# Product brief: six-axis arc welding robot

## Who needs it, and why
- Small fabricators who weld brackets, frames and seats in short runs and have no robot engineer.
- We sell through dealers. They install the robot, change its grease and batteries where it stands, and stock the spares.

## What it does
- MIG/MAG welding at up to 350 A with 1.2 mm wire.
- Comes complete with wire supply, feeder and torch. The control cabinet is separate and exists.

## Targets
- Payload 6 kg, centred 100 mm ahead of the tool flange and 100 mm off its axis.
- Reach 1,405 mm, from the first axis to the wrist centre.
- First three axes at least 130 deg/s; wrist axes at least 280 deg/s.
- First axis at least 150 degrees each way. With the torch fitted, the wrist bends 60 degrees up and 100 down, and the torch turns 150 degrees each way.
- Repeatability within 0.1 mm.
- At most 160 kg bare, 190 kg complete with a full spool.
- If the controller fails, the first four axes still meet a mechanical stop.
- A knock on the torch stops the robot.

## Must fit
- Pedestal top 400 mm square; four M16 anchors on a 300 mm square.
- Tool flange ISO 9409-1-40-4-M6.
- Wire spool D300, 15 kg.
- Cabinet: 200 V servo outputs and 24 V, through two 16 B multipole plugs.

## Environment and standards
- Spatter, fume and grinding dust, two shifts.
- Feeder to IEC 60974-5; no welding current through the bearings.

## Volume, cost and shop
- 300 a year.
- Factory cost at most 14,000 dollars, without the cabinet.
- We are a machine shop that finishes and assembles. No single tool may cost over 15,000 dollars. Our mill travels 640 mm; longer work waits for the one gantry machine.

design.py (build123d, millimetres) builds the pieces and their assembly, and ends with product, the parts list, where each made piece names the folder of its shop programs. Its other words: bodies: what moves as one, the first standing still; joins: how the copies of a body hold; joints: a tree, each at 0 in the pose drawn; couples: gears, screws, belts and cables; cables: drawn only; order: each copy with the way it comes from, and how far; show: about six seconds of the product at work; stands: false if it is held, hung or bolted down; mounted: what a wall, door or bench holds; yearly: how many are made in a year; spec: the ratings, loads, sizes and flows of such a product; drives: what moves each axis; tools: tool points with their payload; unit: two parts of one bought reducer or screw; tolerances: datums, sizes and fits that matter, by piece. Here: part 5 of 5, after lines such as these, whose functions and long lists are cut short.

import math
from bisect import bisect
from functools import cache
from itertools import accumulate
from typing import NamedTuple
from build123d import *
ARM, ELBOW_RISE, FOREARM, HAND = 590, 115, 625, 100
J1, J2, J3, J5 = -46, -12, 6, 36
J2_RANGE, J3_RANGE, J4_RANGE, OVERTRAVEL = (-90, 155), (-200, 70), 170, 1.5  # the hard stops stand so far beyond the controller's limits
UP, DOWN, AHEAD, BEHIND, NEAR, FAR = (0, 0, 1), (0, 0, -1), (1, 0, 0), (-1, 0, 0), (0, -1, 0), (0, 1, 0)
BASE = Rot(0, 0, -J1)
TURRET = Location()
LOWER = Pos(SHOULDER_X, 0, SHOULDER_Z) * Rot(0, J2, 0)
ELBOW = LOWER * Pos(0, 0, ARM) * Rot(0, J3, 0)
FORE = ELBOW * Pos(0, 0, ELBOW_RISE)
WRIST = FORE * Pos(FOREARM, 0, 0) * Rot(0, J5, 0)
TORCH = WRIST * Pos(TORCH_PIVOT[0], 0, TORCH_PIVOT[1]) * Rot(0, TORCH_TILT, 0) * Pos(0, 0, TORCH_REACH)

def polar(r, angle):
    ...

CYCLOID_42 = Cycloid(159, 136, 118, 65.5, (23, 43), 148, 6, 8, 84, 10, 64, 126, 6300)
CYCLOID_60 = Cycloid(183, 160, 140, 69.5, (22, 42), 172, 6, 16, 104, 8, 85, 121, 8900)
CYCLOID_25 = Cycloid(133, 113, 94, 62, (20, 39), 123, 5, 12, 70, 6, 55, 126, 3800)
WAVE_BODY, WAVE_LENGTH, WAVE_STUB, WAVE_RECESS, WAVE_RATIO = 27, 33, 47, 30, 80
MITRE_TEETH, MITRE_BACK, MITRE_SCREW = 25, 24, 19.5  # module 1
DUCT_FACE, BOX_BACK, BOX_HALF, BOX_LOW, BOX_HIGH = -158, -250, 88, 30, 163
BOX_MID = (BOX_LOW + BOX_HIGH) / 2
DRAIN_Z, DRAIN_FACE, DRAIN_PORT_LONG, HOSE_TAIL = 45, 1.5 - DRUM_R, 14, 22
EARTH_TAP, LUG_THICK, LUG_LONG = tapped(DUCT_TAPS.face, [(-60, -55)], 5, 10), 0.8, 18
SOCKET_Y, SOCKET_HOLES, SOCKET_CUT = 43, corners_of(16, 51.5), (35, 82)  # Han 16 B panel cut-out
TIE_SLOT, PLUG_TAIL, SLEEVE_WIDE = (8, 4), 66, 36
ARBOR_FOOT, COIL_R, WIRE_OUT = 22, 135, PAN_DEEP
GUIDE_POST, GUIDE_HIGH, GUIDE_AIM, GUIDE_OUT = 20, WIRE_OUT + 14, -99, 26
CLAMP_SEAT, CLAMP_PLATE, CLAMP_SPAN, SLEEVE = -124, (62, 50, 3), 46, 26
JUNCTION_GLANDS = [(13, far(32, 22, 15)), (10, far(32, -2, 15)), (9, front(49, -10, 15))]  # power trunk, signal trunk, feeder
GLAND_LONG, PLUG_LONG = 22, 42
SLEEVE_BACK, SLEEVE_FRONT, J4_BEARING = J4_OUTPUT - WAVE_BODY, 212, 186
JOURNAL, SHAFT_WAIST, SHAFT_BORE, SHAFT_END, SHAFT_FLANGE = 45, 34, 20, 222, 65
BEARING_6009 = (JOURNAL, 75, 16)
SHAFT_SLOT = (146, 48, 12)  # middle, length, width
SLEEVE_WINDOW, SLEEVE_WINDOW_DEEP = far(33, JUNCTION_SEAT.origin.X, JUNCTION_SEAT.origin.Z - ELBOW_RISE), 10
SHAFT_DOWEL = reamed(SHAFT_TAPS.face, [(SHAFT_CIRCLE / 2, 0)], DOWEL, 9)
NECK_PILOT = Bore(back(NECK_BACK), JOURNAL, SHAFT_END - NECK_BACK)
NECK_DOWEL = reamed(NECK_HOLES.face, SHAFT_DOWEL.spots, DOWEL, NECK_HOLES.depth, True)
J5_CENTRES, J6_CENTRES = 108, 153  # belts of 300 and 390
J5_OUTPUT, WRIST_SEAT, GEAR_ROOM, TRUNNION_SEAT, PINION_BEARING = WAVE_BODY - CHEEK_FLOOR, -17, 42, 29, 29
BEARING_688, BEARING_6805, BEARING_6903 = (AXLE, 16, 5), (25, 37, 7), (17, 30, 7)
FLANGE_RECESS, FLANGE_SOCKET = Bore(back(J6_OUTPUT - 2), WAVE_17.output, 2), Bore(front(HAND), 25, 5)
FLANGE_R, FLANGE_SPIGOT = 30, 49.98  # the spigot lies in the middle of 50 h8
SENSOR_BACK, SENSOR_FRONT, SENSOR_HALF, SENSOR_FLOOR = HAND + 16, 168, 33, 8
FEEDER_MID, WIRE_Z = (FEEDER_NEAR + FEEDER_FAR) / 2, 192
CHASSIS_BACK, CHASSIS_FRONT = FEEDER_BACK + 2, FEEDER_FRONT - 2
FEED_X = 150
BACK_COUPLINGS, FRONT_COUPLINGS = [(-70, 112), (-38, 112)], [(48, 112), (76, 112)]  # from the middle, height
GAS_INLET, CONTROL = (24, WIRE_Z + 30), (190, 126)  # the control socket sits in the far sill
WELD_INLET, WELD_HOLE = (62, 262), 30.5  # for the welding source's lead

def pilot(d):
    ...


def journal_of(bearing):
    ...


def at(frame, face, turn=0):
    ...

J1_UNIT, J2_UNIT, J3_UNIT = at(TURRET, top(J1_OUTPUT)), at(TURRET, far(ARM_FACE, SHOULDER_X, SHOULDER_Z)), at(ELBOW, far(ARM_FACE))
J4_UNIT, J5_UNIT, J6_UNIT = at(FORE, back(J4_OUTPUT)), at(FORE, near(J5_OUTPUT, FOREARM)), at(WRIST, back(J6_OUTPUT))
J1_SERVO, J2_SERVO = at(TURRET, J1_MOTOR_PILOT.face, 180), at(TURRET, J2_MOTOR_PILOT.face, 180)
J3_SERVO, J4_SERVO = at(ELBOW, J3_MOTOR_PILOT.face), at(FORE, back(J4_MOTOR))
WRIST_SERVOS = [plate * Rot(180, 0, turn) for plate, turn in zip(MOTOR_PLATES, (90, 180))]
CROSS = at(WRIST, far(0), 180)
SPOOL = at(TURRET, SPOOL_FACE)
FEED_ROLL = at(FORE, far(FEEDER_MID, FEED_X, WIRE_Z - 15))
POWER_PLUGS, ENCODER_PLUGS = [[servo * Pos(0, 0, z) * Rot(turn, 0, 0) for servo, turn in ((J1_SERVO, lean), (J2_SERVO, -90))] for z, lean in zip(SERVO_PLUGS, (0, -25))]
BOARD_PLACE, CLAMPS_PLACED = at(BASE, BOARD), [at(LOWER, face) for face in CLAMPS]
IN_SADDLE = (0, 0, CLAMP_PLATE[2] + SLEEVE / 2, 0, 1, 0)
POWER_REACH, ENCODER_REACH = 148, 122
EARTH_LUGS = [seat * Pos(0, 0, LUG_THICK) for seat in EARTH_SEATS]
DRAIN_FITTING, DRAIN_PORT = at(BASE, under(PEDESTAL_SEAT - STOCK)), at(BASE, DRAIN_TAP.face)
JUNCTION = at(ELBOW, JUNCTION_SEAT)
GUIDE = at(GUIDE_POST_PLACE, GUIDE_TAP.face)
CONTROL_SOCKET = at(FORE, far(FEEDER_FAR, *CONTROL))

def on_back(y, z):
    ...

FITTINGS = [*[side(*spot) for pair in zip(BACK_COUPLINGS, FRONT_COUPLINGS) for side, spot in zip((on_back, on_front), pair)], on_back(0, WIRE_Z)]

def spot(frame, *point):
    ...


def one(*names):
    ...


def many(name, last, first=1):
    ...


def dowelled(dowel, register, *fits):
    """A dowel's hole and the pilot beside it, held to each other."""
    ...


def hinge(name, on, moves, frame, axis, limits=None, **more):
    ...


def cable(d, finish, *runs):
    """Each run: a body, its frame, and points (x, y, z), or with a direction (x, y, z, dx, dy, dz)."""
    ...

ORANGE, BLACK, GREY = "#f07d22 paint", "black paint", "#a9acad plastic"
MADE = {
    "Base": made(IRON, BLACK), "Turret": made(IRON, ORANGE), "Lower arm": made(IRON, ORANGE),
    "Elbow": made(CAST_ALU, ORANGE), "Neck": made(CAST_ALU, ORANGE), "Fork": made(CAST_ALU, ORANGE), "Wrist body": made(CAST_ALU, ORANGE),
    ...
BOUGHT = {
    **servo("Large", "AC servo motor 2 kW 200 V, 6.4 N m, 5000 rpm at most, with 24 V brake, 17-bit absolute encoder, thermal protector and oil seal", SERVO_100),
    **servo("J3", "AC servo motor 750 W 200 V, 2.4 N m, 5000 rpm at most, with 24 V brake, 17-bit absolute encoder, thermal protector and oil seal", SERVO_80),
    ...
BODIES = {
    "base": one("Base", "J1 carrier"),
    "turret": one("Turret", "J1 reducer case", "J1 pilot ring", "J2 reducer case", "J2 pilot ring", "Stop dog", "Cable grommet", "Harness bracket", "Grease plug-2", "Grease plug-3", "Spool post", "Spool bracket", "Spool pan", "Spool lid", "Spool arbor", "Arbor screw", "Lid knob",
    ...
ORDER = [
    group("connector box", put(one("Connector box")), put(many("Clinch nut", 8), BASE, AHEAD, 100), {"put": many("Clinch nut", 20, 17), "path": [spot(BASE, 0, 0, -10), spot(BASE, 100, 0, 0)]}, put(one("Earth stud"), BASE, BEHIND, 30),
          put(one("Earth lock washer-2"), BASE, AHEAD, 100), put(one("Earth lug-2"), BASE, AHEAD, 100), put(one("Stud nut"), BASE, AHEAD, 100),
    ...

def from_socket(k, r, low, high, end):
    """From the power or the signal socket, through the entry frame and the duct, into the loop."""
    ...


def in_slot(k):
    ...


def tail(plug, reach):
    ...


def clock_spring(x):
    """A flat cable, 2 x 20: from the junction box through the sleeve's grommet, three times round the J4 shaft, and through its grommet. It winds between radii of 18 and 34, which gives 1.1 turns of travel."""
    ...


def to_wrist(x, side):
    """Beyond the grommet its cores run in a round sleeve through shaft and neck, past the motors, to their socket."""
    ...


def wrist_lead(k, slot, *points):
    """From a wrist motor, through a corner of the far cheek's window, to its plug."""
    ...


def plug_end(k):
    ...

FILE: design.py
def in_gland(k, along):
    return "elbow", at(JUNCTION, JUNCTION_GLANDS[k][1]), *[(0, 0, z, 0, 0, along) for z in (-8, GLAND_LONG)[::along]]


LOOP_AT, FLAT_CABLES, LEAD_BLACK = 35, [(SHAFT_SLOT[0] + SLEEVE_WINDOW.origin.X) / 2 + u for u in (10.5, -10.5)], "black rubber"
IN_LUG = (0, -LUG_LONG, 3, *FAR)
SLEEVE_END, SLEEVE_AIM = (130, 114, 10), (0.6, -0.2, 0.8)  # under the junction box
# The torch cable's 1,100 of free length hang in a loop beyond the fork, wide enough for the wrist to flex it
# Its bends at plug and torch are eased to three diameters, the least that it can be laid in
TORCH_LOOP = [(504, 28, 178, 0.84, 0.26, -0.49), (555, 123, 43, -0.14, 0.62, -0.78), (549, 268, -40, 0.12, 1, -0.06), (605, 373, -4, 0.68, 0.43, 0.58),
              (674, 372, 68, 0.55, -0.46, 0.7), (701, 310, 114, 0.05, -0.94, 0.33), (691, 215, 128, -0.15, -0.99, 0.12), (728, 23, 126, 0.59, -0.64, -0.49)]
# The controller and its stop button, which drops the drives' contactors, stand in a cabinet of their own; the cables end at the two Han sockets.
# Power socket: 200 V three-phase from the six servo drivers; 24 V 3.5 A for the six brakes; 24 V 10 A for feed motor and gas valve; earth on its frame.
#   J1, J2: 2 kW, 11 A rated and 28 A for a second, on the six 40 A pins; 4 x 1.5 mm2 and a brake pair, each to its power plug.
#   On 33 of the 10 A pins: J3, 750 W, 4 and 13 A, two pins a phase; J4, 200 W, 1.6 and 5 A; J5 and J6, 100 W, 1 and 3 A; the brakes;
#   the feed motor, 3.3 and 8 A, two pins a pole; the valve, 0.2 A. Those of J3 to J6 and the feeder run in the arm's power trunk.
# Signal socket, of the other gender and coding: 5 V 0.6 A and an RS-485 pair for each of the six encoders; 24 V 10 mA through the collision sensor's break contact to the stop input.
#   3.6 V from the battery board keeps the encoders' turn counts. J1 and J2 have cables of their own; the rest runs in the arm's signal trunk.
# Both trunks share the grey sleeve and end in the junction box. J3, J4 and the feeder plug in there; one flat cable takes the power and brakes of J5 and J6
#   to their socket in the fork, and another their encoders. The sensor's lead follows the torch cable.
CABLES = [
    cable(9, LEAD_BLACK, *from_socket(0, 109, 24, 152, 125), ("turret", TURRET, in_slot(0), (-108, 20, 300, *UP), (-128, 10, 338)), tail(POWER_PLUGS[0], POWER_REACH)),
    cable(9, LEAD_BLACK, *from_socket(1, 99, 24, 152, 120), ("turret", TURRET, in_slot(1), (-86, 74, 278, 0.5, 0.8, 0), (-40, 120, 252), (8, 141, 256), (32, 147, 295, *UP)), tail(POWER_PLUGS[1], POWER_REACH)),
    cable(6, LEAD_BLACK, *from_socket(2, 90, 24, 152, 125), ("turret", TURRET, in_slot(2), (-98, 24, 300, *UP), (-104, 36, 390), (-120, 42, 440)), tail(ENCODER_PLUGS[0], ENCODER_REACH)),
    cable(6, LEAD_BLACK, *from_socket(3, 83, 24, 152, 120), ("turret", TURRET, in_slot(3), (-82, 60, 256, 0.5, 0.8, 0), (-34, 118, 243), (40, 205, 262)), tail(ENCODER_PLUGS[1], ENCODER_REACH)),
    cable(13, LEAD_BLACK, *from_socket(4, 106, 42, 134, 140), ("turret", TURRET, in_slot(4), (-116, -60, 258, 0.3, -0.9, 0.1))),
    cable(10, LEAD_BLACK, *from_socket(5, 92, 42, 134, 140), ("turret", TURRET, in_slot(5), (-102, -64, 259, 0.2, -0.9, 0.1))),
    cable(4, LEAD_BLACK, ("base", BOARD_PLACE, (0, 44, 10, *UP), (14, 22, 32), (16, -24, 30), (0, -SOCKET_Y, 28)), ("base", BASE, (BOX_BACK + 14, SOCKET_Y, BOX_MID + 30, *BEHIND))),  # long enough to lift the lid
    cable(10, "clear", ("base", DRAIN_FITTING, (0, 0, HOSE_TAIL, *UP)), ("base", BASE, (0, -46, DRAIN_Z, *NEAR)), ("base", DRAIN_PORT, (0, 0, -HOSE_TAIL, *UP))),  # J1's grease hose
    cable(4, "#8fae2c plastic", ("base", BASE, (BOX_BACK + 14, -SOCKET_Y, BOX_MID + 34, *AHEAD), (-200, -34, 126), (-171, -20, 140)), ("base", EARTH_LUGS[0], IN_LUG)),  # protective earth
    cable(4, "#8fae2c plastic", ("base", BASE, (BOX_BACK + 14, -SOCKET_Y, BOX_MID - 34, *AHEAD), (-210, -56, 54), (-226, -70, 54)), ("base", EARTH_LUGS[1], IN_LUG)),
    cable(20, GREY, ("turret", TURRET, (-104, 18, 240), (-100, 22, 295), (-101, 24, 340))),
    cable(SLEEVE_WIDE, GREY, ("turret", TURRET, (-116, -52, 260), (-92, -112, 252), (-42, -150, 252), (20, -170, 260), (79, -178, 282)), ("lower arm", LOWER, (-34, -174, -22), (-16, -148, 54))),
    cable(SLEEVE, GREY, ("lower arm", LOWER, (-22, -164, 10)), ("lower arm", CLAMPS_PLACED[0], IN_SADDLE), ("lower arm", LOWER, (-36, -126, 170), (-42, -122, 300, *UP), (-38, -126, 430)), ("lower arm", CLAMPS_PLACED[1], IN_SADDLE),
          ("lower arm", LOWER, (4, -166, 574))),
    cable(34, GREY, ("lower arm", LOWER, (-10, -152, 550), (22, -174, 584)), ("elbow", ELBOW, (75, -172, 14), (128, -144, 38), (156, -108, 48), (162, -98, 50))),
    cable(SLEEVE, GREY, ("elbow", ELBOW, (140, -132, 43), (156, -108, 48), (172, -40, 34), (142, 20, 2))),
    cable(34, GREY, ("elbow", ELBOW, (166, -22, 25), (134, 14, 0), (102, 55, -20), (102, 96, -18), (*SLEEVE_END, *SLEEVE_AIM))),
    *[cable(JUNCTION_GLANDS[k][0], LEAD_BLACK, ("elbow", ELBOW, (SLEEVE_END[0] + aside, *SLEEVE_END[1:], *SLEEVE_AIM)), in_gland(k, -1)) for k, aside in ((0, 6), (1, -7))],
    cable(8, LEAD_BLACK, plug_end(0), ("elbow", ELBOW, (104, 104, 24), (82, 150, 2), (40, 162, -3, *BEHIND))),
    cable(6, LEAD_BLACK, plug_end(2), ("elbow", ELBOW, (28, 96, 96), (56, 140, 56), (66, 158, 20), (40, 162, 4, *BEHIND))),
    *[cable(d, LEAD_BLACK, plug_end(k), ("elbow", FORE, (-20, 78, z + 12), (-33, 54, z + 3), (-19, 30, z, 0.7, -0.7, 0))) for k, d, z in ((1, 6, -3), (3, 5, 3))],
    *[cable(2, GREY, *clock_spring(x), *to_wrist(x, side)) for x, side in zip(FLAT_CABLES, (1, -1))],
    *[cable(6, LEAD_BLACK, *to_wrist(x, side)) for x, side in zip(FLAT_CABLES, (1, -1))],
    wrist_lead(0, 0, (FOREARM - J5_CENTRES, 4, 20, 0, 1, 0.5), (521, 26, 24), (527, 46, 19.5), (538, 61, 24)),
    wrist_lead(0, 1, (FOREARM - J6_CENTRES, -14, 20, 1, 0, 0.5), (506, -8, 26), (532, 14, 23), (537, 34, 13), (537, 47, 10), (545, 58, 17)),
    wrist_lead(1, 1, (FOREARM - J5_CENTRES + 7, 38, -16, 1, 0.8, 0), (531, 49, -16), (543, 62, -23)),
    wrist_lead(1, 0, (FOREARM - J6_CENTRES - 20, -36, 0, -1, 0.5, -0.5), (446, -20, -14), (470, -12, -28), (506, -8, -26), (532, 14, -23), (537, 34, -13), (537, 47, -10), (545, 58, -17)),
    cable(9, LEAD_BLACK, in_gland(2, 1), ("elbow", ELBOW, (255, 110, 155), (228, 198, 195)), ("elbow", CONTROL_SOCKET, (10, 12, PLUG_LONG + 32), (0, 0, PLUG_LONG + 3, *DOWN))),
    # In the feeder: leads to motor, valve and the torch's sensor cores, the 50 mm2 welding lead, the gas hose, and two hoses that only a water-cooled torch uses
    cable(5, LEAD_BLACK, ("elbow", CONTROL_SOCKET, (0, 0, -24, *DOWN)), ("elbow", FORE, (FEED_X + 22, FEEDER_MID + 54, WIRE_Z - 45, *BEHIND))),
    cable(4, LEAD_BLACK, ("elbow", CONTROL_SOCKET, (0, 0, -24, *DOWN)), ("elbow", FORE, (204, 92, 160), (170, 104, 232), (40, 108, 236), (4, 92, WIRE_Z + 30, *NEAR))),
    cable(4, LEAD_BLACK, ("elbow", CONTROL_SOCKET, (0, 0, -24, *DOWN)), ("elbow", FORE, (214, 62, 134), (228, FEEDER_MID, WIRE_Z - 7, *UP))),
    cable(13, LEAD_BLACK, ("elbow", on_back(*WELD_INLET), (0, 0, -34, *DOWN)), ("elbow", FORE, (150, 90, 258), (219, FEEDER_MID + 7, WIRE_Z, *NEAR))),
    cable(6, "#3c4aa8 plastic", ("elbow", on_back(*GAS_INLET), (0, 0, -46, *DOWN)), ("elbow", FORE, (100, 56, 248), (196, 46, 264), (230, FEEDER_MID, WIRE_Z + 7, *DOWN))),
    *[cable(8, finish, ("elbow", FITTINGS[k], (0, 0, -24, *DOWN)), ("elbow", FORE, (x, FEEDER_MID, 112, *FAR), (x + 50, FEEDER_MID + FRONT_COUPLINGS[k // 2][0], 112, *AHEAD)), ("elbow", FITTINGS[k + 1], (0, 0, -24, *UP)))
      for k, x, finish in ((0, 62, "#3c4aa8 plastic"), (2, 46, "#b0202c plastic"))],
    # The welding wire, from the coil through its guide and the feed rolls into the torch cable. It is live while welding, so a conduit belongs round it from guide to inlet. The cell brings gas and the source's lead
    cable(1.2, "copper", ("turret", SPOOL, (*polar(COIL_R + 1, 176), WIRE_OUT)), ("turret", GUIDE, (0, 0, -GUIDE_POST, *UP), (0, 0, GUIDE_OUT, *UP)), ("turret", TURRET, (-330, 200, 940)),
          ("elbow", FORE, (-220, 60, WIRE_Z - 40), (CHASSIS_BACK - GUIDE_OUT, FEEDER_MID, WIRE_Z, *AHEAD), (CHASSIS_FRONT + 186, FEEDER_MID, WIRE_Z, *AHEAD))),
    # The torch cable carries wire, gas and welding current; its spare hoses are looped and tied to it.
    cable(28, LEAD_BLACK, ("elbow", FORE, (CHASSIS_FRONT + 186, FEEDER_MID, WIRE_Z, *AHEAD), *TORCH_LOOP), ("flange", TORCH, (-170, 0, 0, *AHEAD))),
    cable(5, LEAD_BLACK, ("elbow", FORE, (318, 6, 208), (301, 0, 245), (321, 0, 276), (356, 10, 281), (402, 20, 257), (446, 30, 214), (490, 30, 180))),
    cable(5, LEAD_BLACK, ("elbow", FORE, (319, 20, 214), (335, 20, 265), (381, 20, 279), (434, 20, 252), (470, 26, 208), (534, 52, 140))),
    cable(14, "#b0202c plastic", ("elbow", FORE, (532, 22, 151), (544, 30, 131))),
    cable(3, GREY, ("elbow", FORE, (CHASSIS_FRONT + 60, FEEDER_MID, WIRE_Z - 26), (368, 20, 153), (468, 20, 152), (538, 56, 130))),
    cable(6, LEAD_BLACK, ("flange", WRIST, (140, 0, SENSOR_HALF + 30, *UP)), ("flange", TORCH, (-112, -30, -20), (-120, -10, 42), (-96, 0, 50), (-68, 0, 34))),
]

product = {
    "name": "Six-axis arc welding robot",
    "yearly": 300,
    "pieces": {**{name: {"folder": name.lower().replace(" ", "_"), **piece} for name, piece in MADE.items()}, **BOUGHT},
    "bodies": BODIES,
    "joins": [
        *[[a, b, "press"] for a, b in (one("J4 bearing inner", "J4 shaft"), one("J4 bearing outer", "J4 sleeve"), one("Lip seal", "J4 sleeve"), one("Cheek bearing outer", "Bearing cap"), one("Pinion bearing inner", "Pinion shaft"),
                                       one("Dowel-1", "Elbow"), one("Dowel-2", "J4 shaft"), one("Dowel-3", "Neck"), one("Dowel-4", "Torch bracket"), one("J4 stop pin", "J4 sleeve"), one("Shaft grommet", "J4 shaft"),
                                       one("Shaft grommet-2", "J4 sleeve"), one("Shaft grommet-3", "Junction box"))],
        [*one("Cheek bearing inner", "Trunnion"), "glue"], [*one("Pinion bearing outer", "Wrist body"), "glue"],
        *[[f"Cross bearing {ring}-{k}", seat, "press"] for k in (1, 2) for ring, seat in (("inner", "Cross shaft-1"), ("outer", "Trunnion-1"))],
        *[[nut, sheet, "press"] for nuts, sheet in ((many("Clinch nut", 8) + many("Clinch nut", 20, 17) + one("Earth stud"), "Connector box-1"), (many("Board pillar", 4), "Box lid-1"),
                                                    (many("Clinch nut", 16, 9), "Feeder chassis-1")) for nut in nuts],
        ["Cable tie-1", "Harness bracket-2", "tie"], ["Cable grommet-1", "Turret-1", "press"], ["Window plug-1", "Fork-1", "snap"], ["Hood grip-1", "Feeder hood-1", "snap"], ["Torch clamp-1", "Torch barrel-1", "clamp"],
    ],
    "joints": [
        # The ranges are the bare arm's, each axis for itself. Hard stops stand a degree or two beyond both ends of J1 to J4.
        hinge("J1", "base", "turret", J1_UNIT, UP, [-162 - J1, 162 - J1]),
        hinge("J2", "turret", "lower arm", J2_UNIT, UP, [end - J2 for end in J2_RANGE]),
        # The cell's interference zones keep the feeder off the turret, which it meets at J3's upper end unless the lower arm leans 10 degrees forward.
        hinge("J3", "lower arm", "elbow", J3_UNIT, UP, [end - J3 for end in J3_RANGE]),
        hinge("J4", "elbow", "forearm", J4_UNIT, DOWN, [-J4_RANGE, J4_RANGE]),
        # With this torch and its outside cable, the cell's tool limits keep J5 under 70 degrees up while the torch is on top, and J6 within 180 degrees.
        hinge("J5", "forearm", "wrist", WRIST, FAR, [-120 - J5, 120 - J5]),
        hinge("J6", "wrist", "flange", J6_UNIT, DOWN, [-360, 360]),
        hinge("J1 rotor", "turret", "J1 rotor", J1_SERVO, UP), hinge("J2 rotor", "turret", "J2 rotor", J2_SERVO, UP), hinge("J3 rotor", "elbow", "J3 rotor", J3_SERVO, UP),
        hinge("J4 rotor", "elbow", "J4 rotor", J4_SERVO, DOWN), hinge("J5 input", "forearm", "J5 input", J5_UNIT, DOWN), hinge("J5 rotor", "forearm", "J5 rotor", WRIST_SERVOS[0], UP),
        hinge("J6 input", "wrist", "J6 input", J6_UNIT, DOWN), hinge("cross shaft", "wrist", "cross shaft", CROSS, UP), hinge("J6 rotor", "forearm", "J6 rotor", WRIST_SERVOS[1], DOWN),
        hinge("spool", "turret", "spool", SPOOL, UP, holds_by=one("Spool hub", "Spool arbor")), hinge("wire feed", "elbow", "feed roll", FEED_ROLL, UP),
    ],
    "couples": [
        {"follows": "J1 rotor", "drive": "J1", "ratio": -CYCLOID_42.ratio, "between": one("J1 input gear", "J1 carrier"), "unit": True},
        {"follows": "J2 rotor", "drive": "J2", "ratio": CYCLOID_60.ratio, "between": one("J2 input gear", "J2 carrier"), "unit": True},
        {"follows": "J3 rotor", "drive": "J3", "ratio": -CYCLOID_25.ratio, "between": one("J3 input gear", "J3 carrier"), "unit": True},
        {"follows": "J4 rotor", "drive": "J4", "ratio": -WAVE_RATIO, "between": one("J4 wave generator", "J4 flexspline"), "unit": True},
        {"follows": "J5 input", "drive": "J5", "ratio": -WAVE_RATIO, "between": one("Wrist wave generator-1", "Wrist flexspline-1"), "unit": True},
        {"follows": "J5 rotor", "drive": "J5 input", "between": one("Pulley-1", "Driven pulley-1"), "belt": "J5 belt-1"},
        {"follows": "J6 input", "drive": "J6", "ratio": -WAVE_RATIO, "between": one("Wrist wave generator-2", "Wrist flexspline-2"), "unit": True},
        {"follows": "cross shaft", "drive": "J6 input", "ratio": -1, "between": one("Mitre gear-2", "Mitre gear-1")},
        {"follows": "J6 rotor", "drive": "cross shaft", "between": one("Pulley-2", "Driven pulley-2"), "belt": "J6 belt-1"},  # it also turns once for each turn of J5, which the controller adds
    ],
    # Torques are the lesser of what the reducer bears and what motor and ratio give at 80% efficiency, less 5% for a belt and 3% for the mitres.
    "drives": [
        {"joint": "J1", "by": one("Large stator-1", "Large rotor-1"), "rated": 412, "peak": 1029, "speed": 150, "brake": True},
        {"joint": "J2", "by": one("Large stator-2", "Large rotor-2"), "rated": 600, "peak": 1500, "speed": 160, "brake": True},
        {"joint": "J3", "by": one("J3 stator", "J3 rotor"), "rated": 240, "peak": 612, "speed": 160, "brake": True},
        {"joint": "J4", "by": one("J4 stator", "J4 rotor"), "rated": 34, "peak": 74, "speed": 360, "brake": True},
        {"joint": "J5", "by": one("Wrist stator-1", "Wrist rotor-1"), "rated": 19, "peak": 43, "speed": 320, "brake": True},
        {"joint": "J6", "by": one("Wrist stator-2", "Wrist rotor-2"), "rated": 18, "peak": 43, "speed": 360, "brake": True, "with": "J5"},
        {"joint": "wire feed", "by": one("Feed drive", "Feed roll"), "rated": 2.5, "peak": 6, "speed": 1200},
    ],
    "tools": [{"on": "Tool flange-1", "at": spot(WRIST, HAND, 0, 0), "payload_kg": 6}],
    "tolerances": {
        "J4 shaft": dowelled(SHAFT_DOWEL, (SHAFT_END - 4, pilot(JOURNAL), 0), {"at": [J4_BEARING, journal_of(BEARING_6009), 0], "size": "js6", "ra": 0.4}),
        "Cross shaft": {"features": [{"at": [0, journal_of(BEARING_688), MITRE_BACK], "size": "js6"}]},
        "Pinion shaft": {"features": [{"at": [PINION_BEARING, journal_of(BEARING_6903), 0], "size": "js6"}]},
        "Neck": dowelled(NECK_DOWEL, (SHAFT_END - 4, NECK_PILOT.d / 2, 0)),
        "Tool flange": {"features": [{"at": [HAND - 3, FLANGE_SOCKET.d / 2, 0], "size": "H7"}, {"at": [HAND - 3, FLANGE_SPIGOT / 2, 0], "size": "js8"}]},
    },
    "cables": CABLES,
    "order": ORDER,
    "show": [
        {"move": {"J1": 20, "J2": 42, "J3": -2, "J4": 25, "J5": -22, "J6": -40}, "seconds": 1.6},
        {"move": {"J1": 60, "J2": 42, "J3": -2, "J4": -25, "J5": -22, "J6": 40, "wire feed": 1440, "spool": 160}, "seconds": 2.4, "steady": True},
        {"move": {"J1": 110, "J2": 5, "J3": -30, "J4": -100, "J5": 40, "J6": 170}, "seconds": 1.2},
        {"move": {"J1": -60, "J2": 10, "J3": -10, "J4": 80, "J5": -60, "J6": -120}, "seconds": 1.8},
        {"move": {"J1": 0, "J2": 0, "J3": 0, "J4": 0, "J5": 0, "J6": 0}, "seconds": 1},
    ],
    "stands": False,
    "mounted": ["Base-1"],
    "spec": {
        "grams": 170000,  # 143 kg for the bare arm, and an estimate of 27 kg for feeder, spool, wire and torch
        "volts": 200,
        "mates": [["Tool flange-1", "PCD 40"], ["Base-1", "holes 300"]],
        "flows": [{"of": "argon", "bar": 2, "in": spot(on_back(*GAS_INLET), 0, 0, 44), "out": spot(on_back(*GAS_INLET), 0, 0, -44), "bore": 2.5}],
    },
}
